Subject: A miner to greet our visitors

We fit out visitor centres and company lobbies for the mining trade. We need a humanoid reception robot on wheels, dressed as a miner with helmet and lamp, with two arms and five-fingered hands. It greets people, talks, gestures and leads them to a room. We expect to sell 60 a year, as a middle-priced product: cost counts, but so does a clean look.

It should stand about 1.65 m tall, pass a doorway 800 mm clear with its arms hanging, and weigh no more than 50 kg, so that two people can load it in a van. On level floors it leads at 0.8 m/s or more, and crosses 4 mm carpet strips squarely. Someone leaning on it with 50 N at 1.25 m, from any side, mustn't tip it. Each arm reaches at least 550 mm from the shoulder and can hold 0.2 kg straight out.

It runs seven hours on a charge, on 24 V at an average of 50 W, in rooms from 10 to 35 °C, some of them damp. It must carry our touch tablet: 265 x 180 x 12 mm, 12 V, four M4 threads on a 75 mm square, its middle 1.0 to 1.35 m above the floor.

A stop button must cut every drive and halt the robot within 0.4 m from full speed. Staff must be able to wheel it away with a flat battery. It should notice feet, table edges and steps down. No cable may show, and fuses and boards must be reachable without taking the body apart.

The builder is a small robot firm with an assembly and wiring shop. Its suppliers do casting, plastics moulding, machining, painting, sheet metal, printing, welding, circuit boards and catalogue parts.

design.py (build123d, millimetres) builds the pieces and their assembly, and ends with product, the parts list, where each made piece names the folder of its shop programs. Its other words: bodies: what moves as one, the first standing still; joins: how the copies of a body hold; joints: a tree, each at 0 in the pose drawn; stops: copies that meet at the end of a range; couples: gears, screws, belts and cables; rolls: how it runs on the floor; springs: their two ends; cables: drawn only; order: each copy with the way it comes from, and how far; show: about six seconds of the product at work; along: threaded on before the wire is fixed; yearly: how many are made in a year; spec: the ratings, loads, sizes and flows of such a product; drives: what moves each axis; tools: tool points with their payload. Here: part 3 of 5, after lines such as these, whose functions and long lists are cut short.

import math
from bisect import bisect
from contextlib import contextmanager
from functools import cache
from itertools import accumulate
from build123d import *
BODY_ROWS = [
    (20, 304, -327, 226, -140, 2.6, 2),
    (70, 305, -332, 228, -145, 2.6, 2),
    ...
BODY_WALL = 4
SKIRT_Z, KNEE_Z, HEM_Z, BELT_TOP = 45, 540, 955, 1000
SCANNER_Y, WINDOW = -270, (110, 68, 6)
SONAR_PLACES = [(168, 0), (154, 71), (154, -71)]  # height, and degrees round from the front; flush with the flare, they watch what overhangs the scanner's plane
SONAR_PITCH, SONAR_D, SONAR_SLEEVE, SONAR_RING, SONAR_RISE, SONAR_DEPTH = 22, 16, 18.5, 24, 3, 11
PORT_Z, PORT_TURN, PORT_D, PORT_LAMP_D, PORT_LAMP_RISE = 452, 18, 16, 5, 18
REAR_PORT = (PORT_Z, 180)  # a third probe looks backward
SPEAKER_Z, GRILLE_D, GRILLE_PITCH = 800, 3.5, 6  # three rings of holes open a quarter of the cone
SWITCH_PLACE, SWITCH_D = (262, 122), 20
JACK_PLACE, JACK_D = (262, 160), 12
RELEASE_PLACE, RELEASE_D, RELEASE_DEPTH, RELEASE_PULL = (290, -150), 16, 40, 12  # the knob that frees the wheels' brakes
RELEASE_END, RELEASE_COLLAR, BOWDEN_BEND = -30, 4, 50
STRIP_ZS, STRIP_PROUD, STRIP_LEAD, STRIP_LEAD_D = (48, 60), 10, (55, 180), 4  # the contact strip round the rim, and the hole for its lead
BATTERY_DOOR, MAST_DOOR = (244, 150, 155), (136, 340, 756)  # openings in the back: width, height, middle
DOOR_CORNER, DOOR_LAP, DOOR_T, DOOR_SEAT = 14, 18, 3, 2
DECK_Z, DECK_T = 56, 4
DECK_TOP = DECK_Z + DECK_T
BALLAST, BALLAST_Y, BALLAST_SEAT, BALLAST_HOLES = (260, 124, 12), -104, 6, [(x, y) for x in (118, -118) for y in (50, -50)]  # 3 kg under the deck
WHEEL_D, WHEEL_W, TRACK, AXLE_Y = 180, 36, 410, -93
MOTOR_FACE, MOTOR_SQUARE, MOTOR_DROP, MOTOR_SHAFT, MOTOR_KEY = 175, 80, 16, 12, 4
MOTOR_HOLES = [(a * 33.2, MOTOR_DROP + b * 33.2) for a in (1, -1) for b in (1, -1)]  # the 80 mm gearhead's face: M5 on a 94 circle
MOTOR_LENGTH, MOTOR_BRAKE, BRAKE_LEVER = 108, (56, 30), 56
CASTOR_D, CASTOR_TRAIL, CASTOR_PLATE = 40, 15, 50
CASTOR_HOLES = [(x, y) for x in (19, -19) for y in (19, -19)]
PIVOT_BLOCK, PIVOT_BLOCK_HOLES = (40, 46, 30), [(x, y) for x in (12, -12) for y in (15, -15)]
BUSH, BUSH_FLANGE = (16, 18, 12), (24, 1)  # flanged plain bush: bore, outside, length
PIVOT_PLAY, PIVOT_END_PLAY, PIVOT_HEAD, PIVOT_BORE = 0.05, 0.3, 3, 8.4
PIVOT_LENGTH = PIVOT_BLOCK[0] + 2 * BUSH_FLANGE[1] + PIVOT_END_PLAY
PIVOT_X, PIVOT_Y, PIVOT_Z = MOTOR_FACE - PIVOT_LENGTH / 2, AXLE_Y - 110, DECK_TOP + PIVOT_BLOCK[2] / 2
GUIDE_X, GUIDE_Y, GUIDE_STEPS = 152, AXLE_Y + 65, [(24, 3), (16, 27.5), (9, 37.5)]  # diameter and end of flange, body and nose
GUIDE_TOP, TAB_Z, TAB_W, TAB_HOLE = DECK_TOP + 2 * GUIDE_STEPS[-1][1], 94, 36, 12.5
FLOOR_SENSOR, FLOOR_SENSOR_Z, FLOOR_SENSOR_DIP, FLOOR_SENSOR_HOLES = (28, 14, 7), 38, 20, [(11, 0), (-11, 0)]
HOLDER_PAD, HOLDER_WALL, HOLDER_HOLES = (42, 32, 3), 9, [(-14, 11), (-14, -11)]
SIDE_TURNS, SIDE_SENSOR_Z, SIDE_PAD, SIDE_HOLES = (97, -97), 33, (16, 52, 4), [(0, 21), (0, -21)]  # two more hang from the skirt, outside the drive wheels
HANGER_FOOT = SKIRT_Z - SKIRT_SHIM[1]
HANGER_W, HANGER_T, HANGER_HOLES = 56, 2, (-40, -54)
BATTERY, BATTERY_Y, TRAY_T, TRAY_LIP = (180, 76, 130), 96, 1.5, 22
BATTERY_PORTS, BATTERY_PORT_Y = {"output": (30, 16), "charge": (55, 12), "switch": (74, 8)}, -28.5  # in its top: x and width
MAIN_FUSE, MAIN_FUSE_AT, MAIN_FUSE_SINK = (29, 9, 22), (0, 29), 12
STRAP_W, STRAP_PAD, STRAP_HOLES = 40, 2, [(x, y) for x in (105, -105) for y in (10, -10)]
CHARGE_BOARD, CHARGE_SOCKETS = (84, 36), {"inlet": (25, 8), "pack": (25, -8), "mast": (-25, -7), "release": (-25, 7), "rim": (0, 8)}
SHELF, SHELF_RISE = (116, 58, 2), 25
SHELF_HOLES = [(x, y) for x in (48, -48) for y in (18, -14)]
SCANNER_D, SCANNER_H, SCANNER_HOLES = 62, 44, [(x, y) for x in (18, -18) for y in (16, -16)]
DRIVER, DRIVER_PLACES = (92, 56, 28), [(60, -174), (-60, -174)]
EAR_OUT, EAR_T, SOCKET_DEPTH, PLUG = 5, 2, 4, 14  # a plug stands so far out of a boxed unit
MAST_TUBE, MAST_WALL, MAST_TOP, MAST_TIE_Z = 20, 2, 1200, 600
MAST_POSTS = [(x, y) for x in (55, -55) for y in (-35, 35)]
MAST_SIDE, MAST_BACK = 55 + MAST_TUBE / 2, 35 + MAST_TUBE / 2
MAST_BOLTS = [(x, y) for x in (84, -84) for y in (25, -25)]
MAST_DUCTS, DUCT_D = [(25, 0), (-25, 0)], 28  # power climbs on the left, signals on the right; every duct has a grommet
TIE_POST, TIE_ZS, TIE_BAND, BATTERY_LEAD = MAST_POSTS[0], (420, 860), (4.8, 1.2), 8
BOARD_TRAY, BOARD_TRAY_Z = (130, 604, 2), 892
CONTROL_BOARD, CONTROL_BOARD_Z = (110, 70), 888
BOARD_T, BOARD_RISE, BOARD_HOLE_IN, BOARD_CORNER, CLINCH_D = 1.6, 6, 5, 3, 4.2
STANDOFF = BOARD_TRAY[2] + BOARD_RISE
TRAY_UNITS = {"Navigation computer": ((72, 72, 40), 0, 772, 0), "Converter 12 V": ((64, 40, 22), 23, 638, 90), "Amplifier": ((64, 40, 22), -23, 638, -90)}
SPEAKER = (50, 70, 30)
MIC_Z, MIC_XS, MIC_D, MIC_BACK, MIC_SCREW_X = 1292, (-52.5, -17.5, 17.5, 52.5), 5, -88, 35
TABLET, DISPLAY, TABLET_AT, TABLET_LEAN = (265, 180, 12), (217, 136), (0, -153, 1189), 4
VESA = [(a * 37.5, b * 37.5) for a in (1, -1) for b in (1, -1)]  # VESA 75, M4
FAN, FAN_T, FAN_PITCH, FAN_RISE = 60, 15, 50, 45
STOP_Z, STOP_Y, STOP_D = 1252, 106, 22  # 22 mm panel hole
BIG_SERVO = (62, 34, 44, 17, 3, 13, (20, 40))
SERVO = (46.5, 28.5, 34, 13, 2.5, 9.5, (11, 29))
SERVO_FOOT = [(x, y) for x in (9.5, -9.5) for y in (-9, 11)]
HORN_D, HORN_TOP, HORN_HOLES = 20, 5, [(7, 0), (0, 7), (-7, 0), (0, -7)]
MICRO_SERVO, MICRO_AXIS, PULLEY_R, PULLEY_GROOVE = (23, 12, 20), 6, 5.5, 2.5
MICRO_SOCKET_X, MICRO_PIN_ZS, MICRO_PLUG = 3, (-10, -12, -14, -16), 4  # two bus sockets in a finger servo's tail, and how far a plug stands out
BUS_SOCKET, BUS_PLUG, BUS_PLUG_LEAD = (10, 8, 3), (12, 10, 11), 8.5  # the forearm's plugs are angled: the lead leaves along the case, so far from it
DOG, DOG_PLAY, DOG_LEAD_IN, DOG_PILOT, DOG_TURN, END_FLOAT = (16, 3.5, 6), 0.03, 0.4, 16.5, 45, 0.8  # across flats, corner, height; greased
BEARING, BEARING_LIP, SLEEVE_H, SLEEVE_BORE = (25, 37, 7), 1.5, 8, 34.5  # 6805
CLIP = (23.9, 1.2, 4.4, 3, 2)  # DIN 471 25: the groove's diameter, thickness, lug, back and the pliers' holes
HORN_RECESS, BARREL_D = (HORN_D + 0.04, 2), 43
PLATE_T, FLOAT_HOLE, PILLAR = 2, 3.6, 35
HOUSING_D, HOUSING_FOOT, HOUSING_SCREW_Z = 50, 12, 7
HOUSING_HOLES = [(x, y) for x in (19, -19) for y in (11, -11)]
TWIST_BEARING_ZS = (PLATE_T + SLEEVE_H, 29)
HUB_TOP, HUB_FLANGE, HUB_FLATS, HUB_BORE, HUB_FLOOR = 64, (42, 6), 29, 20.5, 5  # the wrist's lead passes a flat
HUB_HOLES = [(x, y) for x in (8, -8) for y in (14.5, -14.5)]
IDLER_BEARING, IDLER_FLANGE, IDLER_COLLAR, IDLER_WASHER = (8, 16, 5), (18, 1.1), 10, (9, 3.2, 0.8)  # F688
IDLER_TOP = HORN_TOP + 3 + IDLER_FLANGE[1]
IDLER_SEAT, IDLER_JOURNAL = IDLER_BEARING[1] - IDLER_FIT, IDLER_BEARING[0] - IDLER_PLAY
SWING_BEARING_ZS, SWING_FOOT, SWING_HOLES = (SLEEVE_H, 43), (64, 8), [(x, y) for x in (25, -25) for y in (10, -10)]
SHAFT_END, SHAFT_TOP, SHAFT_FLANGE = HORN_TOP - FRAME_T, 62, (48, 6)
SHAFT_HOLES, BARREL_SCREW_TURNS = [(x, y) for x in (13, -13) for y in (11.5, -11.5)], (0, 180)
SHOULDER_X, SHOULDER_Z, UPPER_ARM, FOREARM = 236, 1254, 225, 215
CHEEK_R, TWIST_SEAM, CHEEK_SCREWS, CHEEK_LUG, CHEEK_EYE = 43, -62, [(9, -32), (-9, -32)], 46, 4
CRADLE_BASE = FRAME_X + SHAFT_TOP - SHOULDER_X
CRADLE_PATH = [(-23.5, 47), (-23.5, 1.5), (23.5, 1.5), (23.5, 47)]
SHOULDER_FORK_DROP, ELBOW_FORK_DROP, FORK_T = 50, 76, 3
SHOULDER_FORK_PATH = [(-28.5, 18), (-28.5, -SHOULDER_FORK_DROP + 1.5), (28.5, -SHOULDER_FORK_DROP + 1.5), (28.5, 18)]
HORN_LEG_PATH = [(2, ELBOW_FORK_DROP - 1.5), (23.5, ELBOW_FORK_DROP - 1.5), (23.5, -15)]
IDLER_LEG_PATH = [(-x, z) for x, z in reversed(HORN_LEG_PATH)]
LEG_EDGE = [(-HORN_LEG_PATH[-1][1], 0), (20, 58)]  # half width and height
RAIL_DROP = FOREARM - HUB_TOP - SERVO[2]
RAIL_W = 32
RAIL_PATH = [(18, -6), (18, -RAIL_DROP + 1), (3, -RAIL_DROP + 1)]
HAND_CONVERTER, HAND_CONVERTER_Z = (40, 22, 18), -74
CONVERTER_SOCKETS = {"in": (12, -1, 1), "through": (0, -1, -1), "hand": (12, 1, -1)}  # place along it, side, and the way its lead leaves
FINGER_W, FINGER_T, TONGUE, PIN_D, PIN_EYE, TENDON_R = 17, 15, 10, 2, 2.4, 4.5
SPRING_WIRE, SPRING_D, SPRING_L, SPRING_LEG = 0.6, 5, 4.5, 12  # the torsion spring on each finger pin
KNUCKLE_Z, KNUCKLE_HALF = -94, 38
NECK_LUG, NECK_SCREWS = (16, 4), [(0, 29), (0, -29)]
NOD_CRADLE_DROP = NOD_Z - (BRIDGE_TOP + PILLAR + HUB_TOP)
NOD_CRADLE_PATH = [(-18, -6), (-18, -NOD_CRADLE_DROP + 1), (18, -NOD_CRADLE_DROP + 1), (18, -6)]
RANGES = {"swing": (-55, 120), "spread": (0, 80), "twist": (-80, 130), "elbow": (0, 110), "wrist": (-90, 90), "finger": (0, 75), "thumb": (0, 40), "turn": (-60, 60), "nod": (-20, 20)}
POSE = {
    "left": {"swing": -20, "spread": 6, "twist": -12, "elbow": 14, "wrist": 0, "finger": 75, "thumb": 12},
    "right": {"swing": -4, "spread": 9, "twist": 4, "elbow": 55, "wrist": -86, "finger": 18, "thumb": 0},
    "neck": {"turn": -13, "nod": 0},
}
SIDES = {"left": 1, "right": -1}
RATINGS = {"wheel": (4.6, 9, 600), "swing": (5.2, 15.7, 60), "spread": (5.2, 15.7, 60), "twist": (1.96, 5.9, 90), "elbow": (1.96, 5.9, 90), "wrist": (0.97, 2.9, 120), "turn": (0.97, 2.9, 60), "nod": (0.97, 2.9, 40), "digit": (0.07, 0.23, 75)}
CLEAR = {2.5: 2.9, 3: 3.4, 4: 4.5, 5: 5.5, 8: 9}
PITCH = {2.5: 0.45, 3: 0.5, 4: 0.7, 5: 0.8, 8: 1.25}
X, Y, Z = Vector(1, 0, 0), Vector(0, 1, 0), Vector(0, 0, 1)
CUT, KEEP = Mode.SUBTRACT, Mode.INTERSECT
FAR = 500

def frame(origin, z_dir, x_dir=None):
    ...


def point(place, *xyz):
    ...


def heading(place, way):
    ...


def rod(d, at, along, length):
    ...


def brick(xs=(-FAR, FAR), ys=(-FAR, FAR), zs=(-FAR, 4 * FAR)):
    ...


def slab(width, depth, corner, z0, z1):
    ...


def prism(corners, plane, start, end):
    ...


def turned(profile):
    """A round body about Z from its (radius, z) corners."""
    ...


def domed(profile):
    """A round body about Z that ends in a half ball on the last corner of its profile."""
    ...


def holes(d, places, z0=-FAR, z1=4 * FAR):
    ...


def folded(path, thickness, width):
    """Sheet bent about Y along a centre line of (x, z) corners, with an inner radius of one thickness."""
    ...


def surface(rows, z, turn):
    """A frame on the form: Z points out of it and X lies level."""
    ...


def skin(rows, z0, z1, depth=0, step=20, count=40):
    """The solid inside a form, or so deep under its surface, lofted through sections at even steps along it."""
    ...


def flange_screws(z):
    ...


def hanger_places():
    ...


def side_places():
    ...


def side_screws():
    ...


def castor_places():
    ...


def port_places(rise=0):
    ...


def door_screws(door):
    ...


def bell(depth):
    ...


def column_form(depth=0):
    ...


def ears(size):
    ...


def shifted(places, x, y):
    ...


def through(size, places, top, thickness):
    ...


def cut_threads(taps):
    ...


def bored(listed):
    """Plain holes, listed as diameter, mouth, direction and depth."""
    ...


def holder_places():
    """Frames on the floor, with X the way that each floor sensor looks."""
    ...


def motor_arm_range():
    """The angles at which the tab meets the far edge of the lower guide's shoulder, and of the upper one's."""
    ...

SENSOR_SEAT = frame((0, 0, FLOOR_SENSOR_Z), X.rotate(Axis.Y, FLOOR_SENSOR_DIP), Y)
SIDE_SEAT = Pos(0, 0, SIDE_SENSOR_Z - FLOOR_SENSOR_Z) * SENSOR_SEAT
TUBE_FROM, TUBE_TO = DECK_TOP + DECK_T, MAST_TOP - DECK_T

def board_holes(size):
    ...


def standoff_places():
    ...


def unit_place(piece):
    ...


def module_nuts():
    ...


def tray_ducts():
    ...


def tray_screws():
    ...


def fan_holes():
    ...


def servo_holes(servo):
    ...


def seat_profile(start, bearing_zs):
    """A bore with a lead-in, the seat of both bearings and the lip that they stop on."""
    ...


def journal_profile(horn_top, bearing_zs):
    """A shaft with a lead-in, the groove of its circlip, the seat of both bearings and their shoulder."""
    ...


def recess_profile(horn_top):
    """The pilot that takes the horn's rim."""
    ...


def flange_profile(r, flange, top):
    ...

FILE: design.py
def barrel_profile(steps, start):
    """An outside with broken ends, from its (diameter, end) steps."""
    out = [(steps[0][0] / 2 - 0.5, start), (steps[0][0] / 2, start + 0.5)]
    for (d, end), (after, _) in zip(steps, steps[1:]):
        out += [(d / 2, end), (after / 2, end)]
    return [*out, (steps[-1][0] / 2, steps[-1][1] - 0.5), (steps[-1][0] / 2 - 0.5, steps[-1][1])]


SWING_INSIDE, HOUSING_INSIDE = seat_profile(0, SWING_BEARING_ZS), seat_profile(PLATE_T, TWIST_BEARING_ZS)
SWING_OUTSIDE = barrel_profile([SWING_FOOT, (BARREL_D, SWING_INSIDE[-1][1])], 0)
HOUSING_OUTSIDE = barrel_profile([(HOUSING_D, HOUSING_FOOT), (BARREL_D, HOUSING_INSIDE[-1][1])], PLATE_T)
SHAFT_OUTSIDE, HUB_OUTSIDE = journal_profile(SHAFT_END, SWING_BEARING_ZS), journal_profile(HORN_TOP, TWIST_BEARING_ZS)
SHAFT_OUTSIDE += flange_profile(SHAFT_OUTSIDE[-1][0], SHAFT_FLANGE, SHAFT_TOP)
HUB_OUTSIDE += flange_profile(HUB_OUTSIDE[-1][0], HUB_FLANGE, HUB_TOP)
# The idler pin, from its tip, which ends just inside the inner ring so that the washer clamps this, to the servo's back
IDLER_SHOULDER, IDLER_TIP = IDLER_TOP - IDLER_BEARING[2], IDLER_TOP - 0.1
IDLER_OUTSIDE = [(IDLER_JOURNAL / 2 - 0.4, IDLER_TIP), (IDLER_JOURNAL / 2, IDLER_TIP - 0.4), (IDLER_JOURNAL / 2, IDLER_SHOULDER), (IDLER_COLLAR / 2, IDLER_SHOULDER), (IDLER_COLLAR / 2, 0)]
# Tubes in the bearings' seat: one between the outer rings, and a sleeve by which the plate or frame holds them against the lip
SPACER_D = BEARING[1] - 0.1
SPACERS = {name: far - near - BEARING[2] for name, (near, far) in (("Bearing spacer", SWING_BEARING_ZS), ("Twist spacer", TWIST_BEARING_ZS))} | {"Bearing sleeve": SLEEVE_H}


def swing_housing_taps():
    return [(4, Vector(x, y, 0), Z, SWING_FOOT[1] + 0.5, False) for x, y in SWING_HOLES]


def make_swing_housing():
    with BuildPart() as part:
        add(turned(SWING_OUTSIDE + SWING_INSIDE[::-1]))
        cut_threads(swing_housing_taps())
    return part.part


def shaft_taps():
    rim = [(3, Vector(0, s * SHAFT_FLANGE[0] / 2, SHAFT_TOP - SHAFT_FLANGE[1] / 2), Y * -s, 5.5, True) for s in (1, -1)]
    return through(4, SHAFT_HOLES, SHAFT_TOP, SHAFT_FLANGE[1]) + rim


def dog_socket(horn_top):
    return Rot(0, 0, DOG_TURN) * slab(DOG[0], DOG[0], DOG[1], horn_top, horn_top + END_FLOAT + HUB_FLOOR + 1)


def hollow(outside, horn_top):
    """The profile of a shaft that is bored from its flange down to the floor in which the dog slides."""
    under, floor = horn_top + END_FLOAT, horn_top + END_FLOAT + HUB_FLOOR
    return [(DOG_PILOT / 2, under), *recess_profile(horn_top)[::-1], *outside, (HUB_BORE / 2, outside[-1][1]), (HUB_BORE / 2, floor), (DOG_PILOT / 2, floor)]


def dog_holes():
    return [tuple(Vector(hole).rotate(Axis.Z, -DOG_TURN))[:2] for hole in HORN_HOLES]


def make_drive_dog():
    flats, corner, height = DOG
    with BuildPart() as part:
        with BuildSketch():
            RectangleRounded(flats - DOG_PLAY, flats - DOG_PLAY, corner)
        extrude(amount=height)
        chamfer(faces().sort_by(Axis.Z)[0].edges(), DOG_LEAD_IN)
        add(holes(CLEAR[3], dog_holes()), mode=CUT)
    return part.part


def make_swing_shaft():
    with BuildPart() as part:
        add(turned(hollow(SHAFT_OUTSIDE, SHAFT_END)))
        add(dog_socket(SHAFT_END), mode=CUT)
        cut_threads(shaft_taps())
    return part.part


def spacer(name):
    with BuildPart() as part:
        with BuildSketch():
            Circle(SPACER_D / 2)
            Circle(SLEEVE_BORE / 2, mode=CUT)
        extrude(amount=SPACERS[name])
    return part.part


def make_bearing_spacer():
    return spacer("Bearing spacer")


def make_twist_spacer():
    return spacer("Twist spacer")


def make_bearing_sleeve():
    return spacer("Bearing sleeve")


def twist_housing_taps():
    return [(3, Vector(x, y, PLATE_T), Z, 6.8, True) for x, y in HOUSING_HOLES] + [(3, Vector(0, HOUSING_D / 2, HOUSING_SCREW_Z), -Y, 7, False)]


def make_twist_housing():
    with BuildPart() as part:
        add(turned(HOUSING_OUTSIDE + HOUSING_INSIDE[::-1]))
        cut_threads(twist_housing_taps())
    return part.part


def hub_taps():
    rim = [(3, Vector(0, s * HUB_FLANGE[0] / 2, HUB_TOP - HUB_FLANGE[1] / 2), Y * -s, 6, True) for s in (1, -1)]
    return through(3, HUB_HOLES, HUB_TOP, HUB_FLANGE[1]) + rim


def make_twist_hub():
    with BuildPart() as part:
        add(turned(hollow(HUB_OUTSIDE, HORN_TOP)))
        add(brick((-HUB_FLATS / 2, HUB_FLATS / 2)), mode=KEEP)
        add(dog_socket(HORN_TOP), mode=CUT)
        cut_threads(hub_taps())
    return part.part


def make_servo_plate():
    length, width, _, axis, *_ = SERVO
    with BuildPart() as part:
        with BuildSketch():
            Circle(HOUSING_D / 2)
            with Locations((0, (length - axis) / 2)):
                RectangleRounded(width, length - axis, 4)
        extrude(amount=PLATE_T)
        add(holes(HORN_D + 1, [(0, 0)]) + holes(FLOAT_HOLE, HOUSING_HOLES) + holes(CLEAR[2.5], servo_holes(SERVO)), mode=CUT)
    return part.part


def make_idler_pin():
    with BuildPart() as part:
        add(turned([(IDLER_WASHER[1] / 2, IDLER_TIP), *IDLER_OUTSIDE, (IDLER_WASHER[1] / 2, 0)]))
    return part.part


def cross_holes(d, places, x0=-FAR, x1=FAR):
    return [rod(d, (x0, y, z), X, x1 - x0) for y, z in places]


def make_spread_cradle():
    legs = [(x, -CRADLE_BASE - y) for x, y in servo_holes(BIG_SERVO)]
    with BuildPart() as part:
        add(folded(CRADLE_PATH, FORK_T, 36))
        fillet(edges().filter_by(Axis.X).group_by(Axis.Z)[-1], 3)
        add(holes(CLEAR[4], SHAFT_HOLES) + holes(16, [(0, 0)]) + cross_holes(CLEAR[3], legs), mode=CUT)
    return part.part


def fork_eyes():
    """The horn's holes in the leg at +X, and the idler bearing's seat in the other."""
    add(cross_holes(CLEAR[3], HORN_HOLES, 0) + cross_holes(IDLER_SEAT, [(0, 0)], x1=0), mode=CUT)


def shoulder_fork_taps():
    leg = SHOULDER_FORK_PATH[-1][0] + FORK_T / 2
    return [(3, Vector(s * leg, y, z), X * -s, FORK_T + 0.5, False) for s in (1, -1) for y, z in CHEEK_SCREWS]


def make_shoulder_fork():
    end = SHOULDER_FORK_PATH[0][1]
    with BuildPart() as part:
        add(folded(SHOULDER_FORK_PATH, FORK_T, 2 * end))
        add(brick(zs=(0, FAR)) - cross_holes(2 * end, [(0, 0)])[0], mode=CUT)
        fork_eyes()
        add(holes(CLEAR[3], HOUSING_HOLES), mode=CUT)
        cut_threads(shoulder_fork_taps())
    return part.part


def fork_leg(path):
    """One half of the elbow's fork, which also carries the head."""
    (end, _), (half, rise) = LEG_EDGE
    with BuildPart() as part:
        add(folded(path, FORK_T, 2 * half))
        add(brick(zs=(-FAR, 0)) - cross_holes(2 * end, [(0, 0)])[0], mode=CUT)
        add([prism([(s * end, 0), (s * 30, 0), (s * 30, rise), (s * half, rise)], Plane.YZ, -50, 50) for s in (1, -1)], mode=CUT)
        fork_eyes()
        add(holes(CLEAR[3], HUB_HOLES, 60) + holes(16, [(0, 0)], 60), mode=CUT)
    return part.part


def make_horn_leg():
    return fork_leg(HORN_LEG_PATH)


def make_idler_leg():
    return fork_leg(IDLER_LEG_PATH)


def servo_cheeks():
    """A notch round the horn and the holes for the servo's two faces."""
    add(cross_holes(HORN_D + 2, [(0, 0)]) + cross_holes(CLEAR[2.5], [(x, -y) for x, y in servo_holes(SERVO)]), mode=CUT)

def make_forearm_rail():
    (x, near), (_, far) = SERVO_FOOT[:2]
    with BuildPart() as part:
        add(folded(RAIL_PATH, PLATE_T, RAIL_W))
        servo_cheeks()
        add(cross_holes(CLEAR[3], [(0, HAND_CONVERTER_Z + z) for z, _ in ears(HAND_CONVERTER)]), mode=CUT)
        with BuildSketch(Plane.XY.offset(-RAIL_DROP)):
            with Locations(*[(x, s * (far - near) / 2) for s in (1, -1)]):
                SlotCenterToCenter(far + near, CLEAR[2.5], rotation=90)
        extrude(amount=PLATE_T, mode=CUT)
    return part.part


def nod_cradle_bores():
    return [(CLINCH_D, Vector(x, y, PLATE_T - NOD_CRADLE_DROP), -Z, PLATE_T + 3) for x, y in NECK_SCREWS]


def make_nod_cradle():
    with BuildPart() as part:
        add(folded(NOD_CRADLE_PATH, PLATE_T, 40))
        fillet(edges().filter_by(Axis.X).group_by(Axis.Z)[-1], 5)
        add(slab(NECK_LUG[0], 2 * NECK_SCREWS[0][1] + 12, 4, -NOD_CRADLE_DROP, PLATE_T - NOD_CRADLE_DROP))
        servo_cheeks()
        add(holes(CLEAR[3], HUB_HOLES) + holes(16, [(0, 0)]), mode=CUT)
        bored(nod_cradle_bores())
    return part.part


# ---------------------------------------------------------------- Bought parts, to their catalogue sizes
def thread(size, at, along, depth, male=False, pitch=None):
    return {"male": male, "d": size, "pitch": pitch or PITCH[size], "from": list(Vector(at)), "to": list(Vector(at) + along * depth)}


def threaded(shape, threads):
    """The shape with its tapped holes."""
    return shape.cut(*[rod(t["d"], t["from"], Vector(t["to"]) - Vector(t["from"]), math.dist(t["from"], t["to"])) for t in threads])


def hexagon(across, z0, z1):
    r = across / math.sqrt(3)
    return prism([(r * math.cos(k * math.pi / 3), r * math.sin(k * math.pi / 3)) for k in range(6)], Plane.XY, z0, z1)


def washer(outer, inner, z0, z1):
    return turned([(inner / 2, z0), (outer / 2, z0), (outer / 2, z1), (inner / 2, z1)])


@cache
def screw(name):
    standard, size = name.split()
    d, length = map(float, size.lstrip("M").split("x"))
    r, cap = d / 2, {2.5: 4.5, 3: 5.5, 4: 7, 5: 8.5, 8: 13}.get(d, 0) / 2
    tip = [(0, -length), (0.2 * r, -length), (r, 0.8 * d - length)] if standard == "TAPPING" else [(0, -length), (0.76 * r, -length), (r, 0.12 * d - length)]
    head = {
        "ISO4762": [(r, 0), (cap, 0), (cap, 0.9 * d), (0.9 * cap, d)],
        "ISO7380": [(r, 0), (0.95 * d, 0), (0.95 * d, 0.08 * d), (0.8 * d, 0.32 * d), (0.4 * d, 0.55 * d)],
        "ISO10642": [(r, -0.62 * d), (1.12 * d, 0)],
        "TAPPING": [(r, 0), (0.95 * d, 0), (0.95 * d, 0.48 * d), (0.62 * d, 0.83 * d)],
    }[standard]
    top = head[-1][1]
    body = turned([*tip, *head, (0, top)])
    if standard == "TAPPING":
        return body.cut(*[brick((-a * d, a * d), (-b * d, b * d), (top - 0.4 * d, top + 1)) for a, b in ((0.45, 0.1), (0.1, 0.45))])
    return body.cut(hexagon((0.8 if standard == "ISO4762" else 0.55) * d, top - 0.42 * d, top + 1))


def nut(d, across, height):
    return hexagon(across, 0, height).cut(rod(d, (0, 0, -1), Z, height + 2))


def bearing_ring(size, outer, flange=None):
    bore, outside, width = size
    split = bore + 0.32 * (outside - bore)
    if not outer:
        return washer(split, bore, 0, width)
    race = outside - 0.3 * (outside - bore)
    parts = [washer(race, split + 0.4, 0.3, width - 0.3), *([washer(flange[0], outside, width - flange[1], width)] if flange else [])]
    return washer(outside, race, 0, width).fuse(*parts)


def circlip():
    groove_d, thick, lug, back, eye = CLIP
    r, tip = groove_d / 2, back / 2
    lugs = [tuple((Y * (r + lug / 2)).rotate(Axis.Z, s * 13))[:2] for s in (1, -1)]
    band = rod(groove_d + back + tip, (0, (tip - back) / 2, -thick), Z, thick).fuse(*holes(lug, lugs, -thick, 0))
    return band.cut(*holes(groove_d + 0.01, [(0, 0)]), *holes(eye, lugs), brick((-1.2, 1.2), (0, FAR)))


def servo_threads(servo):
    *_, height, _, size, _, _ = servo
    front = [thread(size, (x, y, 0), -Z, 6.5) for x, y in servo_holes(servo)]
    back = servo_holes(servo) + [hole for hole in SERVO_FOOT if servo == SERVO and hole not in servo_holes(servo)]
    return front + [thread(size, (x, y, -height), Z, 6.5) for x, y in back] + [thread(3, (0, 0, -height), Z, 6.5)]


def servo_socket(servo, side, way=1):
    """The mouth of a bus socket: Z points out of it, and X the way that an angled plug's lead leaves."""
    return frame((side * servo[1] / 2, 0, -servo[2] / 2), X * side, Z * way)


def plug_nose():
    return slab(*BUS_SOCKET[:2], 0.5, -BUS_SOCKET[2], 0)


def bus_plug():
    length, width, height = BUS_PLUG
    return plug_nose().fuse(Pos((length - BUS_SOCKET[0]) / 2, 0) * slab(length, width, 0.5, 0, height))


def servo_case(servo):
    """The output face lies on z = 0 and the tail toward +Y; two bus sockets lie in its sides."""
    length, width, height, axis, *_ = servo
    case = Pos(0, length / 2 - axis) * slab(width, length, 4, -height, 0)
    sockets = [servo_socket(servo, s) * plug_nose() for s in (1, -1)]
    return threaded(case.cut(rod(8.1, (0, 0, -5), Z, 6), *sockets), servo_threads(servo))


HORN_THREADS = [thread(3, (x, y, HORN_TOP), -Z, 4) for x, y in HORN_HOLES] + [thread(3, (0, 0, HORN_TOP), -Z, 7)]


def servo_horn():
    return threaded(turned([(0, -5), (4, -5), (4, 1), (HORN_D / 2, 1), (HORN_D / 2, HORN_TOP), (0, HORN_TOP)]), HORN_THREADS)


def micro_case():
    length, width, height = MICRO_SERVO
    sockets = [Pos(s * MICRO_SOCKET_X, length - MICRO_AXIS) * brick((-1.7, 1.7), (-BUS_SOCKET[2], 1), (MICRO_PIN_ZS[0] + 1.7, MICRO_PIN_ZS[-1] - 1.7)) for s in (1, -1)]
    return (Pos(0, length / 2 - MICRO_AXIS) * slab(width, length, 1, -height, 0)).cut(rod(4.1, (0, 0, -3), Z, 4), *sockets)


def finger_spring(angle):
    r, x = SPRING_D / 2, (SPRING_L - SPRING_WIRE) / 2 - 0.05
    coils = Rot(0, 90, 0) * washer(SPRING_D + SPRING_WIRE + 0.04, SPRING_D - SPRING_WIRE - 0.04, -SPRING_L / 2, SPRING_L / 2)
    return coils.fuse(rod(SPRING_WIRE, (-x, r, 0), Z, SPRING_LEG), Rot(-angle, 0, 0) * rod(SPRING_WIRE, (x, r, 0), -Z, SPRING_LEG))


def micro_pulley():
    rim, groove = PULLEY_R + 0.9, PULLEY_R - 0.3
    return turned([(0, -3), (2, -3), (2, 0.5), (rim, 0.5), (rim, 1.1), (groove, 1.3), (groove, 3.7), (rim, 3.9), (rim, 4.5), (0, 4.5)])


MOTOR_THREADS = [thread(5, (x, y, 0), -Z, 10) for x, y in MOTOR_HOLES]
HUB_FROM = TRACK / 2 - WHEEL_W / 2 - MOTOR_FACE
AXLE_THREAD = [thread(5, (0, 0, HUB_FROM + 29.5), -Z, 12)]
BRAKE_PIVOT = Pos(0, MOTOR_DROP, -MOTOR_LENGTH - MOTOR_BRAKE[1] / 2)
BRAKE_THROW = math.degrees(RELEASE_PULL / 2 / BRAKE_LEVER)  # the two levers share the knob's pull


def gearmotor():
    """The shaft lies along +Z, below the middle of the gearhead's face."""
    gearhead = Pos(0, MOTOR_DROP) * slab(MOTOR_SQUARE, MOTOR_SQUARE, 6, -50, 0)
    motor = Pos(0, MOTOR_DROP) * slab(MOTOR_SQUARE - 4, MOTOR_SQUARE - 4, 22, -MOTOR_LENGTH, -50)
    sockets = [brick((s * 34, s * 40), (MOTOR_DROP - 8, MOTOR_DROP + 8), (-66, -54)) for s in (1, -1)]
    brake = rod(MOTOR_BRAKE[0], (0, MOTOR_DROP, -MOTOR_LENGTH), -Z, MOTOR_BRAKE[1]).cut(*[BRAKE_PIVOT * rod(5.1, X * s * 23, X * s, 10) for s in (1, -1)])
    return threaded(gearhead.fuse(motor, brake, rod(27.8, (0, 0, 0), Z, 3)).cut(rod(15.1, (0, 0, -20), Z, 30), *sockets), MOTOR_THREADS)


def brake_lever():
    """The brake's hand release: a yoke on two pins, whose stem is drawn away from the motor."""
    r = MOTOR_BRAKE[0] / 2 + 1.5
    yoke = washer(2 * r + 6, 2 * r, -4, 4) & brick(ys=(-5, FAR))
    stem = brick((-5, 5), (r + 1, BRAKE_LEVER + 6), (-1.5, 1.5)).cut(*holes(2, [(0, BRAKE_LEVER)]))
    pins = [Rot(0, s * 90, 0) * turned([(0, 23.1), (2.5, 23.1), (2.5, r + 1), (0, r + 1)]) for s in (1, -1)]
    return yoke.fuse(stem, *pins)


def axle():
    """With its parallel key."""
    r, end = MOTOR_SHAFT / 2, HUB_FROM + 29.5
    shaft = turned([(0, -20), (7.5, -20), (7.5, HUB_FROM), (r, HUB_FROM), (r, end - 0.5), (r - 0.5, end), (0, end)])
    return threaded(shaft.fuse(brick((-MOTOR_KEY / 2, MOTOR_KEY / 2), (4, r + 1.5), (HUB_FROM + 3, end - 3))), AXLE_THREAD)


def wheel():
    r, bore = WHEEL_D / 2, MOTOR_SHAFT / 2 + 0.01
    profile = [(bore, 0), (16, 0), (18, 13), (r - 25, 13), (r - 22, 0), (r - 6, 0), (r - 1.5, 4), (r, 10), (r, WHEEL_W - 10), (r - 1.5, WHEEL_W - 4), (r - 6, WHEEL_W), (r - 22, WHEEL_W), (r - 25, 21), (18, 21), (16, 30), (bore, 30)]
    return turned(profile).cut(brick((-MOTOR_KEY / 2 - 0.01, MOTOR_KEY / 2 + 0.01), (0, bore + 1.8)))


def pivot_bush():
    (bore, outside, length), (rim, thick) = BUSH, BUSH_FLANGE
    return washer(rim, bore, 0, thick).fuse(washer(outside, bore, thick - length, 0))


def castor_plate():
    plate = slab(CASTOR_PLATE, CASTOR_PLATE, 5, DECK_Z - 2, DECK_Z).cut(*holes(CLEAR[4], CASTOR_HOLES))
    return plate.fuse(rod(30, (0, 0, DECK_Z - 7), Z, 7), rod(8, (0, 0, DECK_Z - 12), Z, 6))


def castor_fork():
    axis, top = CASTOR_D / 2, DECK_Z - 7.1
    legs = [prism([(-12, top - 4), (13, top - 4), (CASTOR_TRAIL + 6, axis - 5), (CASTOR_TRAIL - 5, axis - 6)], Plane.YZ, x, x + 2) for x in (10, -12)]
    return washer(36, 8.1, top - 5, top).fuse(*legs, rod(6, (-13, CASTOR_TRAIL, axis), X, 26))


def castor_wheel():
    r = CASTOR_D / 2
    return turned([(3.05, -9.8), (7, -9.8), (8, -8), (r - 3, -9), (r, -5), (r, 5), (r - 3, 9), (8, 8), (7, 9.8), (3.05, 9.8)])


def boxed(size, sockets=None):
    """A potted or cased unit with two ears and cooling ribs; unless its sockets are given, a row of them at each long side."""
    length, width, height = size
    case = slab(length, width, 2, 0, height).fuse(slab(length + 4 * EAR_OUT, 14, 3, 0, EAR_T))
    ribs = [brick((x - 1.5, x + 1.5), zs=(height - 3, FAR)) for x in range(10 - length // 2, length // 2 - 6, 7)]
    rows = [brick((6 - length / 2, length / 2 - 6), (s * (width / 2 - SOCKET_DEPTH), s * width), (5, 15)) for s in (1, -1)]
    return case.cut(*holes(CLEAR[3], ears(size)), *ribs, *(sockets or rows))


def converter_socket(name):
    x, side, way = CONVERTER_SOCKETS[name]
    return frame((x, side * HAND_CONVERTER[1] / 2, HAND_CONVERTER[2] / 2), Y * side, X * way)


def hand_converter():
    return boxed(HAND_CONVERTER, [converter_socket(name) * plug_nose() for name in CONVERTER_SOCKETS])


def floor_sensor():
    """Its window looks along Z, and its two sockets lie in its back."""
    width, height, depth = FLOOR_SENSOR
    case = slab(width, height, 2, 0, EAR_T).fuse(slab(16, height, 1, 0, depth))
    return case.cut(*holes(2.4, FLOOR_SENSOR_HOLES), slab(9, 6, 1, depth - 0.5, depth), slab(14, 5, 0.5, 0, BUS_SOCKET[2]))


def contact_strip():
    """A ring that is bonded round the skirt's rim."""
    return skin(BODY_ROWS, *STRIP_ZS, -STRIP_PROUD).cut(bell(-0.1))


def main_fuse():
    return slab(*MAIN_FUSE[:2], 1, -MAIN_FUSE_SINK, MAIN_FUSE[2] - MAIN_FUSE_SINK)


def battery():
    """Its top has the main fuse's holder and three sockets."""
    pack = slab(*BATTERY[:2], 5, 0, BATTERY[2])
    ports = [Pos(x, BATTERY_PORT_Y) * slab(width, 9, 1, BATTERY[2] - 6, FAR) for x, width in BATTERY_PORTS.values()]
    return pack.fillet(4, pack.faces().sort_by(Axis.Z)[-1].edges() + pack.faces().sort_by(Axis.Z)[0].edges()).cut(*ports, Pos(*MAIN_FUSE_AT, BATTERY[2]) * main_fuse())


def cable_tie():
    """Round a tube of the mast and the battery's lead."""
    width, thick = TIE_BAND
    around = lambda out, z: Pos(-BATTERY_LEAD / 2, 0) * slab(MAST_TUBE + BATTERY_LEAD + 2 * out, MAST_TUBE + 2 * out, MAST_WALL + 1 + out, -z, z)
    return around(thick, width / 2).fuse(Pos(0, -MAST_TUBE / 2 - 3) * slab(7, 5, 1, -3.5, 3.5)).cut(around(0, width))


SCANNER_THREADS = [thread(3, (x, y, 0), Z, 6) for x, y in SCANNER_HOLES]
TABLET_THREADS = [thread(4, (x, y, -TABLET[2]), Z, 6) for x, y in VESA]


def scanner():
    r = SCANNER_D / 2
    return threaded(turned([(0, 0), (r, 0), (r, 24), (r - 2, 25), (r - 2, 37), (r - 1, 38), (r - 3, SCANNER_H), (0, SCANNER_H)]).cut(brick((-5, 5), (r - 4, FAR), (2, 8))), SCANNER_THREADS)


def spacer_threads(length):
    return [thread(3, (0, 0, length), -Z, 8), thread(3, (0, 0, 0), -Z, 5 if length < PILLAR else 8, male=True)]


def hex_spacer(length):
    socket, stud = spacer_threads(length)
    return threaded(hexagon(5.5, 0, length).fuse(rod(3, (0, 0, 0), -Z, -stud["to"][2])), [socket])


def sonar():
    r = SONAR_D / 2
    can = turned([(0, -SONAR_DEPTH), (r, -SONAR_DEPTH), (r, 1.5), (r - 2, 1.5), (r - 2, 0), (3, 0), (3, 1), (0, 1)])
    return slab(44, 18, 1, -SONAR_DEPTH - BOARD_T, -SONAR_DEPTH).fuse(*[Pos(s * SONAR_PITCH / 2, 0) * can for s in (1, -1)])


def plug_in(d, rim, rise, depth):
    """A round fitting that is pushed into the skirt as far as its rim; two sprung barbs catch behind the wall."""
    r, catch = d / 2 - 0.05, -BODY_WALL - 0.9
    barbs = turned([(0, catch - 5), (r - 0.1, catch - 5), (r + 0.6, catch - 0.6), (r + 0.6, catch), (0, catch)]) & brick((-d / 6, d / 6))
    return turned([(0, -depth), (r - 1, -depth), (r, 1 - depth), (r, 0), (rim / 2, 0), (rim / 2 - 0.8, 1.5), (0.75 * r, 1.5), (0.7 * r, rise), (0, rise)]).fuse(barbs)


def release_body():
    return plug_in(RELEASE_D, 22, 3, RELEASE_DEPTH).cut(rod(6.1, (0, 0, 4), -Z, 20), rod(10.2, (0, 0, RELEASE_END), Z, RELEASE_COLLAR + RELEASE_PULL), *holes(2, [(0, 0)]))


def release_knob():
    collar = RELEASE_END + RELEASE_COLLAR
    return turned([(0, RELEASE_END), (5, RELEASE_END), (5, collar), (3, collar), (3, 4), (5, 4), (5, 14), (15, 18), (15, 22), (12, 24), (0, 25)])


def finger_pin():
    """Solid; its knurl, 2.2 across, is drawn as it sits in one cheek of the fork."""
    r, half = PIN_D / 2, (FINGER_W - 1) / 2
    return turned([(0, -half), (r - 0.3, -half), (r, 0.3 - half), (r, half - 2.6), (r + 0.02, half - 2.4), (r + 0.02, half), (0, half)])


def knuckle_pin():
    """Its knurl, 2.6 across, is drawn as it sits in the palm."""
    end = 2 * KNUCKLE_HALF - 1
    return turned([(0, 0), (PIN_EYE / 2, 0), (PIN_EYE / 2, 3.5), (PIN_D / 2, 3.7), (PIN_D / 2, end - 0.3), (PIN_D / 2 - 0.3, end), (0, end)])


def clinch_nut():
    return turned([(1.5, -0.9), (CLINCH_D / 2, -0.9), (CLINCH_D / 2, 0), (3.15, 0), (3.15, 1.5), (1.5, 1.5)])


def lock_nut(d, across, height, top):
    return nut(d, across, height).fuse(turned([(d / 2, height), (0.47 * across, height), (0.4 * across, top), (d / 2, top)]))


def sound_duct():
    """As it sits, squeezed by a quarter between the speaker and the column."""
    return washer(SPEAKER[0], 42, SPEAKER[2], 100) & speaker_place(1).inverse() * column_form(BODY_WALL - 0.6)


def fan_guard():
    rings = [washer(d + 1.6, d - 1.6, 0.8, 2.4) for d in (14, 28, 42, 56)]
    arms = [Rot(0, 0, turn) * brick((-33, 33), (-0.8, 0.8), (0, 1.6)) for turn in (45, -45)]
    corners = shifted(fan_holes(), 0, -FAN_RISE)
    return arms[0].fuse(arms[1], *rings, *holes(8, corners, 0, 1.6)).cut(*holes(CLEAR[4], corners), *holes(8.4, corners, 1.6))


def grommet(hole, sheet):
    """Its flange lies on z = 0, and its lip behind the sheet."""
    r = hole / 2
    return turned([(r - 2.5, -sheet - 1.5), (r, -sheet - 1.5), (r + 0.7, -sheet), (r, -sheet), (r, 0), (r + 2, 0), (r + 2, 1.5), (r - 2.5, 1.5)])


def led(d):
    lens = domed([(d / 2 + 0.4, 0), (d / 2 + 0.4, 1), (d / 2, 1), (d / 2, 1.22 * d)])
    return lens.fuse(brick((-1.5, 1.5), (-0.25, 0.25), (-4, 0.5)))


def tablet_case():
    width, height, thick = TABLET
    clips = [brick((s * (width / 2 - 14), s * width / 2), (3, 21), (-2, 0.6)) for s in (1, -1)]
    return threaded(slab(width, height, 6, -thick, 0).cut(slab(width - 5, height - 5, 4, -1.5, 1), slab(15, 15, 1, -thick - 1, 4 - thick)).fuse(*clips), TABLET_THREADS)


def tablet_bezel():
    return slab(TABLET[0] - 5, TABLET[1] - 5, 4, -1.5, 0).cut(tablet_case(), slab(*DISPLAY, 0.5, -2, 1), rod(3, (0, 78, -0.5), Z, 1))


def speaker():
    depth, height, rise = SPEAKER
    case = slab(depth, height, 5, 0, rise).fuse(slab(2 * MAST_BACK, 16, 3, 0, EAR_T))
    return case.cut(turned([(0, rise - 5), (8, rise - 8), (21, rise), (0, rise)]), brick((-4, 4), (-FAR, 3 - height / 2), (12, 18)), *holes(CLEAR[4], [(y, 0) for _, y in MAST_POSTS[:2]]))


def microphones():
    return slab(116, 13, 1, -BOARD_T, 0).fuse(*holes(MIC_D - 0.4, [(x, 0) for x in MIC_XS], 0, 6)).cut(*holes(2.4, [(MIC_SCREW_X, 0), (-MIC_SCREW_X, 0)]))


def fan():
    blades = [Rot(0, 0, k * 360 / 7) * Pos(0, 0, -8) * Rot(30, 0, 0) * brick((10, 27), (-7, 7), (-0.6, 0.6)) for k in range(7)]
    struts = [Rot(0, 0, k * 90) * brick((-29.5, 29.5), (-1.5, 1.5), (-2, 0)) for k in (0, 1)]
    return slab(FAN, FAN, 4, -FAN_T, 0).cut(*holes(FAN - 3, [(0, 0)]), *holes(4.3, shifted(fan_holes(), 0, -FAN_RISE))).fuse(rod(24, (0, 0, -14), Z, 14), *blades, *struts)


def stop_button():
    return turned([(0, -42), (10, -42), (10, -16), (STOP_D / 2, -16), (STOP_D / 2, 0), (15, 0), (15, 6), (9, 8), (9, 14), (20, 15), (20, 21), (15, 26), (0, 28)])


# ---------------------------------------------------------------- Assembly
# Machine screws get medium thread locker, except those of the doors and boards and those in lock nuts.
PLACES, BODIES, JOINS, JOINTS, COUPLES, DRIVES, TOOLS, ROLLERS, CABLES, SPRINGS, STOPS = {}, {"base": []}, [], [], [], [], [], [], [], [], []
STEPS, HERE = [[]], Location()
FRAMES, SERVOS, PLUGS = {}, {}, {}
JOINT_ENDINGS = ("", " second", " third")


def copy_of(piece, body, place):
    PLACES.setdefault(piece, []).append(place)
    BODIES.setdefault(body, []).append(f"{piece}-{len(PLACES[piece])}")
    return BODIES[body][-1]


def step(names, place=HERE, way=None, travel=40):
    """A step of the order; way is where the parts come from, as seen in place."""
    STEPS[-1].append({"put": list(names)} | ({"from": list(heading(place, way)), "travel": travel} if way else {}))
    return names


def then_along(*moves):
    """Lengthens the last step's way in by further straight moves, from its place outward."""
    last = STEPS[-1][-1]
    last["path"] = [list(move) for move in (Vector(last.pop("from")) * last.pop("travel"), *moves)]


def put(piece, body, place, way=None, travel=40, join=None):
    name = step([copy_of(piece, body, place)], place, way, travel)[0]
    if join:
        JOINS.append([name, *join])
    return name


def put_unit(parts, way=None, travel=40):
    """The (piece, body, place) parts of a bought unit, in one step."""
    return step([copy_of(*part) for part in parts], parts[0][2], way, travel)


@contextmanager
def group(name, place, way, travel):
    """What is put inside is built on the bench, and then goes in as one."""
    STEPS.append([])
    yield
    steps = STEPS.pop()
    STEPS[-1].append({"group": name, "steps": steps})
    step(["@" + name], place, way, travel)


def fasten(piece, body, place, seats, z=0, way=Z):
    """Screws whose heads bear at the (x, y) seats on level z of place, and come from way."""
    places = [place * frame((x, y, z), way) for x, y in seats]
    return step([copy_of(piece, body, p) for p in places], places[0], Z, float(piece.rpartition("x")[2]) + 16 if "x" in piece else 15)


def fasten_at(piece, body, places):
    for place in places:
        fasten(piece, body, place, [(0, 0)])


def hinge(name, on, place, axis, angle=0, limits=None):
    JOINTS.append({"name": name, "type": "hinge", "on": on, "moves": name, "at": list(place.position), "axis": list(heading(place, axis))})
    if limits:
        JOINTS[-1]["range"] = [limit - angle for limit in limits]
    FRAMES[name] = place * Location((0, 0, 0), tuple(axis), angle)
    return FRAMES[name]


def axis_of(limb, joint, on, place, axis):
    return hinge(f"{limb} {joint}", on, place, axis, POSE[limb][joint], RANGES[joint])


def drive(joint, parts, rating, **more):
    DRIVES.append({"joint": joint, "by": parts} | dict(zip(("rated", "peak", "speed"), rating)) | more)


def put_servo(kind, joint, fixed, place, moving, horn_place, way=None, travel=60):
    parts = put_unit([(f"{kind} servo", fixed, place), (f"{kind} servo horn", moving, horn_place)], way, travel)
    drive(joint, parts, RATINGS[joint.split()[-1]])
    SERVOS[joint] = (fixed, place, BIG_SERVO if kind == "Shoulder" else SERVO, parts[0])


def put_bearing(number, outer, inner, place, way, travel, housing=None, shaft=None):
    """One of its rings is pressed: into the housing or onto the shaft."""
    rings = put_unit([(f"Bearing {number} outer ring", outer, place), (f"Bearing {number} inner ring", inner, place)], way, travel)
    JOINS.append([rings[0], housing, "press"] if housing else [shaft, rings[1], "press"])


def cartridge(joint, fixed, place, hub, pieces, bearing_zs, horn_top):
    """Housing, spacer and shaft with two bearings, built on the bench and set on the horn; the dog finds its place in the shaft, and is screwed to the horn alone."""
    housing_name, spacer_name, shaft_name = pieces
    near, far = (Pos(0, 0, z) for z in bearing_zs)
    with group(f"{joint} cartridge", place, Z, 15):
        shaft = put(shaft_name, joint, hub)
        put(housing_name, fixed, place, -Z, 60)
        put_bearing(6805, fixed, joint, place * far, -Z, 55, shaft=shaft)
        put(spacer_name, fixed, place * near * Pos(0, 0, BEARING[2]), -Z, 50)
        put_bearing(6805, fixed, joint, place * near, -Z, 25, shaft=shaft)
        put("DIN471 25", joint, hub * near, -Z, 20, (shaft, "snap"))
        put("Bearing sleeve", fixed, place * near * Pos(0, 0, -SLEEVE_H), -Z, 20)
    put("Drive dog", joint, hub * Pos(0, 0, horn_top) * Rot(0, 0, DOG_TURN), Z, HUB_TOP)
    fasten("ISO4762 M3x10", joint, hub, HORN_HOLES, horn_top + DOG[2])


def twist_unit(kind, joint, fixed, place, hub, pillars=True):
    """Servo, plate and cartridge; place and hub are the frames of its two sides on the servo's face.

    Four pillars carry the housing past the servo, which hangs on the plate and takes torque only. A wrist has just the hand to carry, and lies in the forearm's saddle.
    """
    put_servo(kind, joint, fixed, place, joint, hub)
    put("Servo plate", fixed, place, Z, 15)
    fasten("ISO7380 M2.5x8", fixed, place, servo_holes(SERVO), PLATE_T)
    cartridge(joint, fixed, place, hub, ("Twist housing", "Twist spacer", "Twist hub"), TWIST_BEARING_ZS, HORN_TOP)
    fasten("Pillar" if pillars else "ISO4762 M3x8", fixed, place, HOUSING_HOLES, 0, -Z)


def across(place, x):
    """The frame of a servo that lies across a hinge, with its face at x and its tail toward -Z."""
    return place * frame((x, 0, 0), X, -Y)


def close_fork(body, other, place, servo, fork):
    """The horn's screws; then the idler bearing goes in on its pin until its flange meets the fork, and is clamped to the servo's back."""
    face = across(place, servo[2] / 2)
    fasten("ISO7380 M3x6", body, face, HORN_HOLES, HORN_TOP + FORK_T)
    back = face * frame((0, 0, -servo[2]), -Z)
    with group(f"{body} idler", back, Z, 15):
        put("Idler pin", other, back)
        put_bearing(688, body, other, back * Pos(0, 0, IDLER_SHOULDER), Z, 12, housing=fork)
    put("Idler washer", other, back * Pos(0, 0, IDLER_TOP), Z, 10)
    fasten("ISO7380 M3x16", other, back, [(0, 0)], IDLER_TOP + IDLER_WASHER[2])


def clamp_servo(piece, body, place, servo, sheet):
    fasten(piece, body, place, servo_holes(servo), sheet)
    fasten(piece, body, place, servo_holes(servo), -servo[2] - sheet, -Z)


def put_boxed(piece, place, size, screw_name, travel=40):
    put(piece, "base", place, Z, travel)
    fasten(screw_name, "base", place, ears(size), EAR_T)


DECK = Pos(0, 0, DECK_TOP)
TRAY = frame((0, MAST_BACK, BOARD_TRAY_Z), Y, -X)


def put_board(piece, size, z):
    place = TRAY * Pos(0, z - BOARD_TRAY_Z, BOARD_TRAY[2] + BOARD_RISE)
    put(piece, "base", place, Z, 10)
    fasten("ISO7380 M3x6", "base", place, board_holes(size), BOARD_T)


def speaker_place(side):
    return frame((side * MAST_SIDE, 0, SPEAKER_Z), X * side, Y * side)


def build_castor(name, mount):
    centre = hinge(name, "base", Pos(mount.position), Z)
    roller = hinge(f"{name} wheel", name, centre * frame((0, CASTOR_TRAIL, CASTOR_D / 2), X), Z)
    *_, tyre = put_unit([("Castor plate", "base", mount), ("Castor fork", name, centre), ("Castor wheel", f"{name} wheel", roller)], -Z, 35)
    ROLLERS.append([f"{name} wheel", tyre])
    fasten_at("ISO7380 M4x6", "base", [mount * frame((x, y, DECK_Z - 2), -Z) for x, y in CASTOR_HOLES])


SPRING_FOOT, SPRING_HEAD = TAB_Z + DECK_T, GUIDE_TOP - GUIDE_STEPS[0][1]
CHARGE_BOARD_PLACE = DECK * Pos(0, BATTERY_Y, TRAY_T + BATTERY[2] + STRAP_PAD + STANDOFF)


def build_wheel(limb, side):
    """Block, arm, gear motor and wheel are built on the bench, and let down over the lower spring guide."""
    joint, carrier, lever = f"{limb} wheel", f"{limb} suspension", f"{limb} brake lever"
    pivot, post = hinge(carrier, "base", Pos(side * PIVOT_X, PIVOT_Y, PIVOT_Z), X, limits=motor_arm_range()), Pos(side * GUIDE_X, GUIDE_Y)
    face = hinge(joint, carrier, frame((side * MOTOR_FACE, AXLE_Y, WHEEL_D / 2), X * side, Y * side), Z * side)
    sleeve = frame((side * MOTOR_FACE, PIVOT_Y, PIVOT_Z), X * -side)
    guides = [put("Spring guide", "base", post * DECK, Z, 10)]
    with group(f"{limb} drive", HERE, Z, 110):
        block = put("Pivot block", "base", pivot)
        for s in (1, -1):
            put("Pivot bush", "base", pivot * frame(X * s * PIVOT_BLOCK[0] / 2, X * s), Z, 15, (block, "press"))
        put("Pivot sleeve", carrier, sleeve, Z, 45)
        arm = put(f"{limb.title()} motor arm", carrier, Pos(0, GUIDE_Y), X * side, 20)
        fasten("ISO4762 M8x60", carrier, sleeve, [(0, 0)], PIVOT_LENGTH + PIVOT_HEAD)
        fasten("ISO7040 M8", carrier, sleeve, [(0, 0)], -DECK_T, -Z)
        yoke = hinge(lever, carrier, face * BRAKE_PIVOT, -X, limits=(0, BRAKE_THROW))
        motor = put_unit([("Gearmotor", carrier, face), ("Gearmotor shaft", joint, face), ("Brake lever", lever, yoke)], -Z, 50)
        drive(joint, motor[:2], RATINGS["wheel"], brake=True)
        fasten("ISO4762 M5x12", carrier, face, MOTOR_HOLES, DECK_T)
        ROLLERS.insert(0, [joint, put("Wheel", joint, face * Pos(0, 0, HUB_FROM), Z, 80)])
        put("Wheel washer", joint, face * Pos(0, 0, HUB_FROM + 30), Z, 15)
        fasten("ISO4762 M5x12", joint, face, [(0, 0)], HUB_FROM + 31.2)
    fasten("ISO10642 M4x35", "base", pivot, PIVOT_BLOCK_HOLES, PIVOT_BLOCK[2] / 2)
    spring = put("Wheel spring", "base", post * Pos(0, 0, SPRING_FOOT), Z, 60)
    guides.append(put("Spring guide", "base", post * frame((0, 0, GUIDE_TOP), -Z), -Z, 60))
    fasten("ISO4762 M5x80", "base", post, [(0, 0)], GUIDE_TOP)
    SPRINGS.append({"copy": spring, "from": ["base", list(point(post, 0, 0, SPRING_HEAD))], "to": [carrier, list(point(post, 0, 0, SPRING_FOOT))]})
    STOPS.extend({"joint": carrier, "at": angle, "between": [arm, guide]} for angle, guide in zip(motor_arm_range(), guides))


def build_chassis():
    put("Chassis plate", "base", Pos(0, 0, DECK_Z))
    put("Ballast plate", "base", Pos(0, BALLAST_Y, DECK_Z - BALLAST[2]), -Z, 20)
    fasten("ISO4762 M4x10", "base", Pos(0, BALLAST_Y), BALLAST_HOLES, DECK_Z - BALLAST_SEAT, -Z)
    for k, mount in enumerate(castor_places(), 1):
        build_castor(f"castor {k}", mount)
    for place in holder_places():
        put("Sensor holder", "base", place, -Z, 10)
        fasten("ISO7380 M3x8", "base", place, HOLDER_HOLES, DECK_Z - HOLDER_PAD[2], -Z)
        put("Floor sensor", "base", place * SENSOR_SEAT, Z, 10)
        fasten("TAPPING 2.2x9.5", "base", place * SENSOR_SEAT, FLOOR_SENSOR_HOLES, EAR_T)
    for limb, side in SIDES.items():
        build_wheel(limb, side)
    for place in DRIVER_PLACES:
        put_boxed("Wheel driver", DECK * Pos(*place), DRIVER, "ISO7380 M3x6", 90)
    shelf = DECK * Pos(0, SCANNER_Y, SHELF_RISE)
    step([copy_of("Hex spacer", "base", DECK * Pos(x, SCANNER_Y + y)) for x, y in SHELF_HOLES], HERE, Z, 10)
    with group("scanner", HERE, Z, 40):
        put("Scanner shelf", "base", shelf)
        put("Laser scanner", "base", shelf * Pos(0, 0, SHELF[2]), Z, 10)
        fasten("ISO7380 M3x6", "base", shelf, SCANNER_HOLES, 0, -Z)
    fasten("ISO7380 M3x6", "base", shelf, SHELF_HOLES, SHELF[2])
    bed = DECK * Pos(0, BATTERY_Y, TRAY_T)
    put("Battery tray", "base", DECK * Pos(0, BATTERY_Y) * Rot(0, 0, 90), Z, 40)
    pack = put("Battery", "base", bed, Z, 40)
    put("Main fuse", "base", bed * Pos(*MAIN_FUSE_AT, BATTERY[2]), Z, 20, (pack, "press"))
    put("Battery pad", "base", bed * Pos(0, 0, BATTERY[2]), Z, 10, (pack, "glue"))
    with group("battery strap", HERE, Z, 140):
        strap = put("Battery strap", "base", bed)
        for x, y in board_holes(CHARGE_BOARD):
            put("Standoff", "base", CHARGE_BOARD_PLACE * Pos(x, y, -STANDOFF), -Z, 12, (strap, "press"))
        put("Charge board", "base", CHARGE_BOARD_PLACE, Z, 10)
        fasten("ISO7380 M3x6", "base", CHARGE_BOARD_PLACE, board_holes(CHARGE_BOARD), BOARD_T)
    fasten("ISO4762 M4x8", "base", bed, STRAP_HOLES, TRAY_T)

def build_mast():
    with group("mast", HERE, Z, 150):
        foot = put("Mast foot", "base", DECK)
        tubes = [put("Mast tube", "base", Pos(x, y, TUBE_FROM), Z, 20, (foot, "weld")) for x, y in MAST_POSTS]  # MIG fillets
        for piece, z, way in (("Mast tie", MAST_TIE_Z, -Y), ("Mast cap", TUBE_TO, Z)):
            plate = put(piece, "base", Pos(0, 0, z), way, 100)
            JOINS.extend([plate, tube, "weld"] for tube in tubes)
        for x, y in MAST_BOLTS:
            put("ISO4032 M8", "base", Pos(x, y, TUBE_FROM), Z, 10, (foot, "weld"))
    for duct in MAST_DUCTS:
        put("Tie grommet", "base", Pos(*duct, MAST_TIE_Z + DECK_T), Z, 10)
    for z in TIE_ZS:
        put("Cable tie", "base", Pos(*TIE_POST, z), join=(tubes[0], "tie"))
        STEPS[-1][-1]["in_place"] = "tied"
    fasten("ISO4762 M8x16", "base", HERE, MAST_BOLTS, DECK_Z, -Z)  # with these and the hangers undone, the whole chassis comes out from below
    with group("board tray", HERE, Y, 40):
        tray = put("Board tray", "base", TRAY)
        for x, y in standoff_places():
            put("Standoff", "base", TRAY * Pos(x, y), -Z, 12, (tray, "press"))
        for x, y in module_nuts():
            put("CLINCH M3", "base", TRAY * frame((x, y, 0), -Z), Z, 10, (tray, "press"))
        put_board("Control board", CONTROL_BOARD, CONTROL_BOARD_Z)
        for piece, (size, *_) in TRAY_UNITS.items():
            put_boxed(piece, TRAY * unit_place(piece), size, "ISO7380 M3x6", 30)
        for duct in tray_ducts():
            put("Tray grommet", "base", TRAY * Pos(*duct, BOARD_TRAY[2]), Z, 10)
    fasten("ISO7380 M4x22", "base", TRAY, tray_screws(), BOARD_TRAY[2])
    for side in SIDES.values():
        put("Speaker", "base", speaker_place(side), Z, 10)
        fasten("ISO7380 M4x22", "base", speaker_place(side), [(y, 0) for _, y in MAST_POSTS[:2]], EAR_T)


def put_inserts(shell, places):
    for place in places:
        put("INSERT M4x4", "base", place, Z, 10, (shell, "press"))


def fasten_flange(z, thickness):
    fasten("ISO7380 M4x8", "base", HERE, [(p.X, p.Y) for p in flange_screws(z)], z + thickness)
    STEPS[-1][-1]["travel"] = BELT_TOP - z + 20


def put_release(skirt):
    """One Bowden cable draws the two brake levers together, so that the robot can be wheeled with no power at all."""
    joint, place = "brake release", surface(BODY_ROWS, *RELEASE_PLACE) * Pos(0, 0, 0.3)
    parts = put_unit([("Release body", "base", place), ("Release knob", joint, place)], Z, RELEASE_DEPTH + 5)
    JOINS.append([parts[0], skirt, "snap"])
    JOINTS.append({"name": joint, "type": "slide", "on": "base", "moves": joint, "at": list(place.position), "axis": list(heading(place, Z)), "range": [0, RELEASE_PULL], "holds_by": parts})
    STOPS.extend({"joint": joint, "at": pull, "between": parts} for pull in (0, RELEASE_PULL))
    COUPLES.extend({"follows": f"{limb} brake lever", "drive": joint, "ratio": BRAKE_THROW / RELEASE_PULL, "cable": True} for limb in SIDES)
    FRAMES[joint] = place


def build_skirt():
    with group("skirt", HERE, Z, MAST_TOP):
        skirt = put("Skirt", "base", HERE)
        put_inserts(skirt, [*[place * frame((0, 0, SKIRT_Z), -Z) for place in hanger_places() + side_screws()], *door_screws(BATTERY_DOOR), *map(Pos, flange_screws(KNEE_Z))])
        for z, turn in SONAR_PLACES:
            place = surface(BODY_ROWS, z, turn) * Pos(0, 0, 0.1)
            bezel = put("Sonar bezel", "base", place, Z, 15, (skirt, "glue"))
            put("Sonar", "base", place, -Z, 14, (bezel, "glue"))
            then_along(Vector(-place.position.X, -60 - place.position.Y), -Z * 200)
        for port, lamp in zip(port_places(), port_places(PORT_LAMP_RISE)):
            put("Port sensor", "base", port * Pos(0, 0, 0.3), Z, 20, (skirt, "snap"))
            put("Port lamp", "base", lamp * Pos(0, 0, 0.1), Z, 20, (skirt, "snap"))
        put("Port sensor", "base", surface(BODY_ROWS, *REAR_PORT) * Pos(0, 0, 0.3), Z, 20, (skirt, "snap"))
        put("Main switch", "base", surface(BODY_ROWS, *SWITCH_PLACE) * Pos(0, 0, 0.4), Z, 30, (skirt, "snap"))
        put("Charging socket", "base", surface(BODY_ROWS, *JACK_PLACE) * Pos(0, 0, 0.2), Z, 25, (skirt, "snap"))
        put("Contact strip", "base", HERE, -Z, 20, (skirt, "glue"))
        put_release(skirt)
    for place in hanger_places():
        put("Skirt shim", "base", place * Pos(0, 0, HANGER_FOOT), -Z, 10)
        put("Skirt hanger", "base", place, -Z, 20)
        fasten("ISO7380 M4x6", "base", place, [(x, 0) for x in HANGER_HOLES], DECK_Z - HANGER_T, -Z)
        fasten("ISO4762 M4x10", "base", place, [(0, 0)], HANGER_FOOT - HANGER_T, -Z)
    for place in side_places():
        put("Side holder", "base", place, -Z, 20)
        fasten("ISO7380 M4x8", "base", place, SIDE_HOLES, SKIRT_Z - SIDE_PAD[2], -Z)
        put("Floor sensor", "base", place * SIDE_SEAT, Z, 10)
        fasten("TAPPING 2.2x9.5", "base", place * SIDE_SEAT, FLOOR_SENSOR_HOLES, EAR_T)
    with group("column", HERE, Z, MAST_TOP - KNEE_Z + 10):
        column = put("Column", "base", HERE)
        put_inserts(column, [*door_screws(MAST_DOOR), *map(Pos, flange_screws(HEM_Z))])
        for side in SIDES.values():
            put("Sound duct", "base", speaker_place(side), -Z, 90, (column, "glue"))
            then_along(Z * 200)
    fasten_flange(KNEE_Z, BODY_WALL)
    put("Belt", "base", HERE, Z, MAST_TOP - HEM_Z + 10)
    fasten_flange(HEM_Z, 3)
    for piece, door in (("Battery door", BATTERY_DOOR), ("Mast door", MAST_DOOR)):
        put(piece, "base", HERE, Y, 40)
        fasten_at("ISO7380 M4x6", "base", [place * Pos(0, 0, DOOR_SEAT) for place in door_screws(door)])


def shoulder_frames(limb):
    """Frames of the swing and spread links, with X outward; the right shoulder is the left one turned half round."""
    side = SIDES[limb]
    swing = axis_of(limb, "swing", "base", Pos(side * SHOULDER_X, 0, SHOULDER_Z), -X)
    spread = axis_of(limb, "spread", f"{limb} swing", swing, Y * -side)
    return [place * Rot(0, 0, 90 - 90 * side) for place in (swing, spread)]
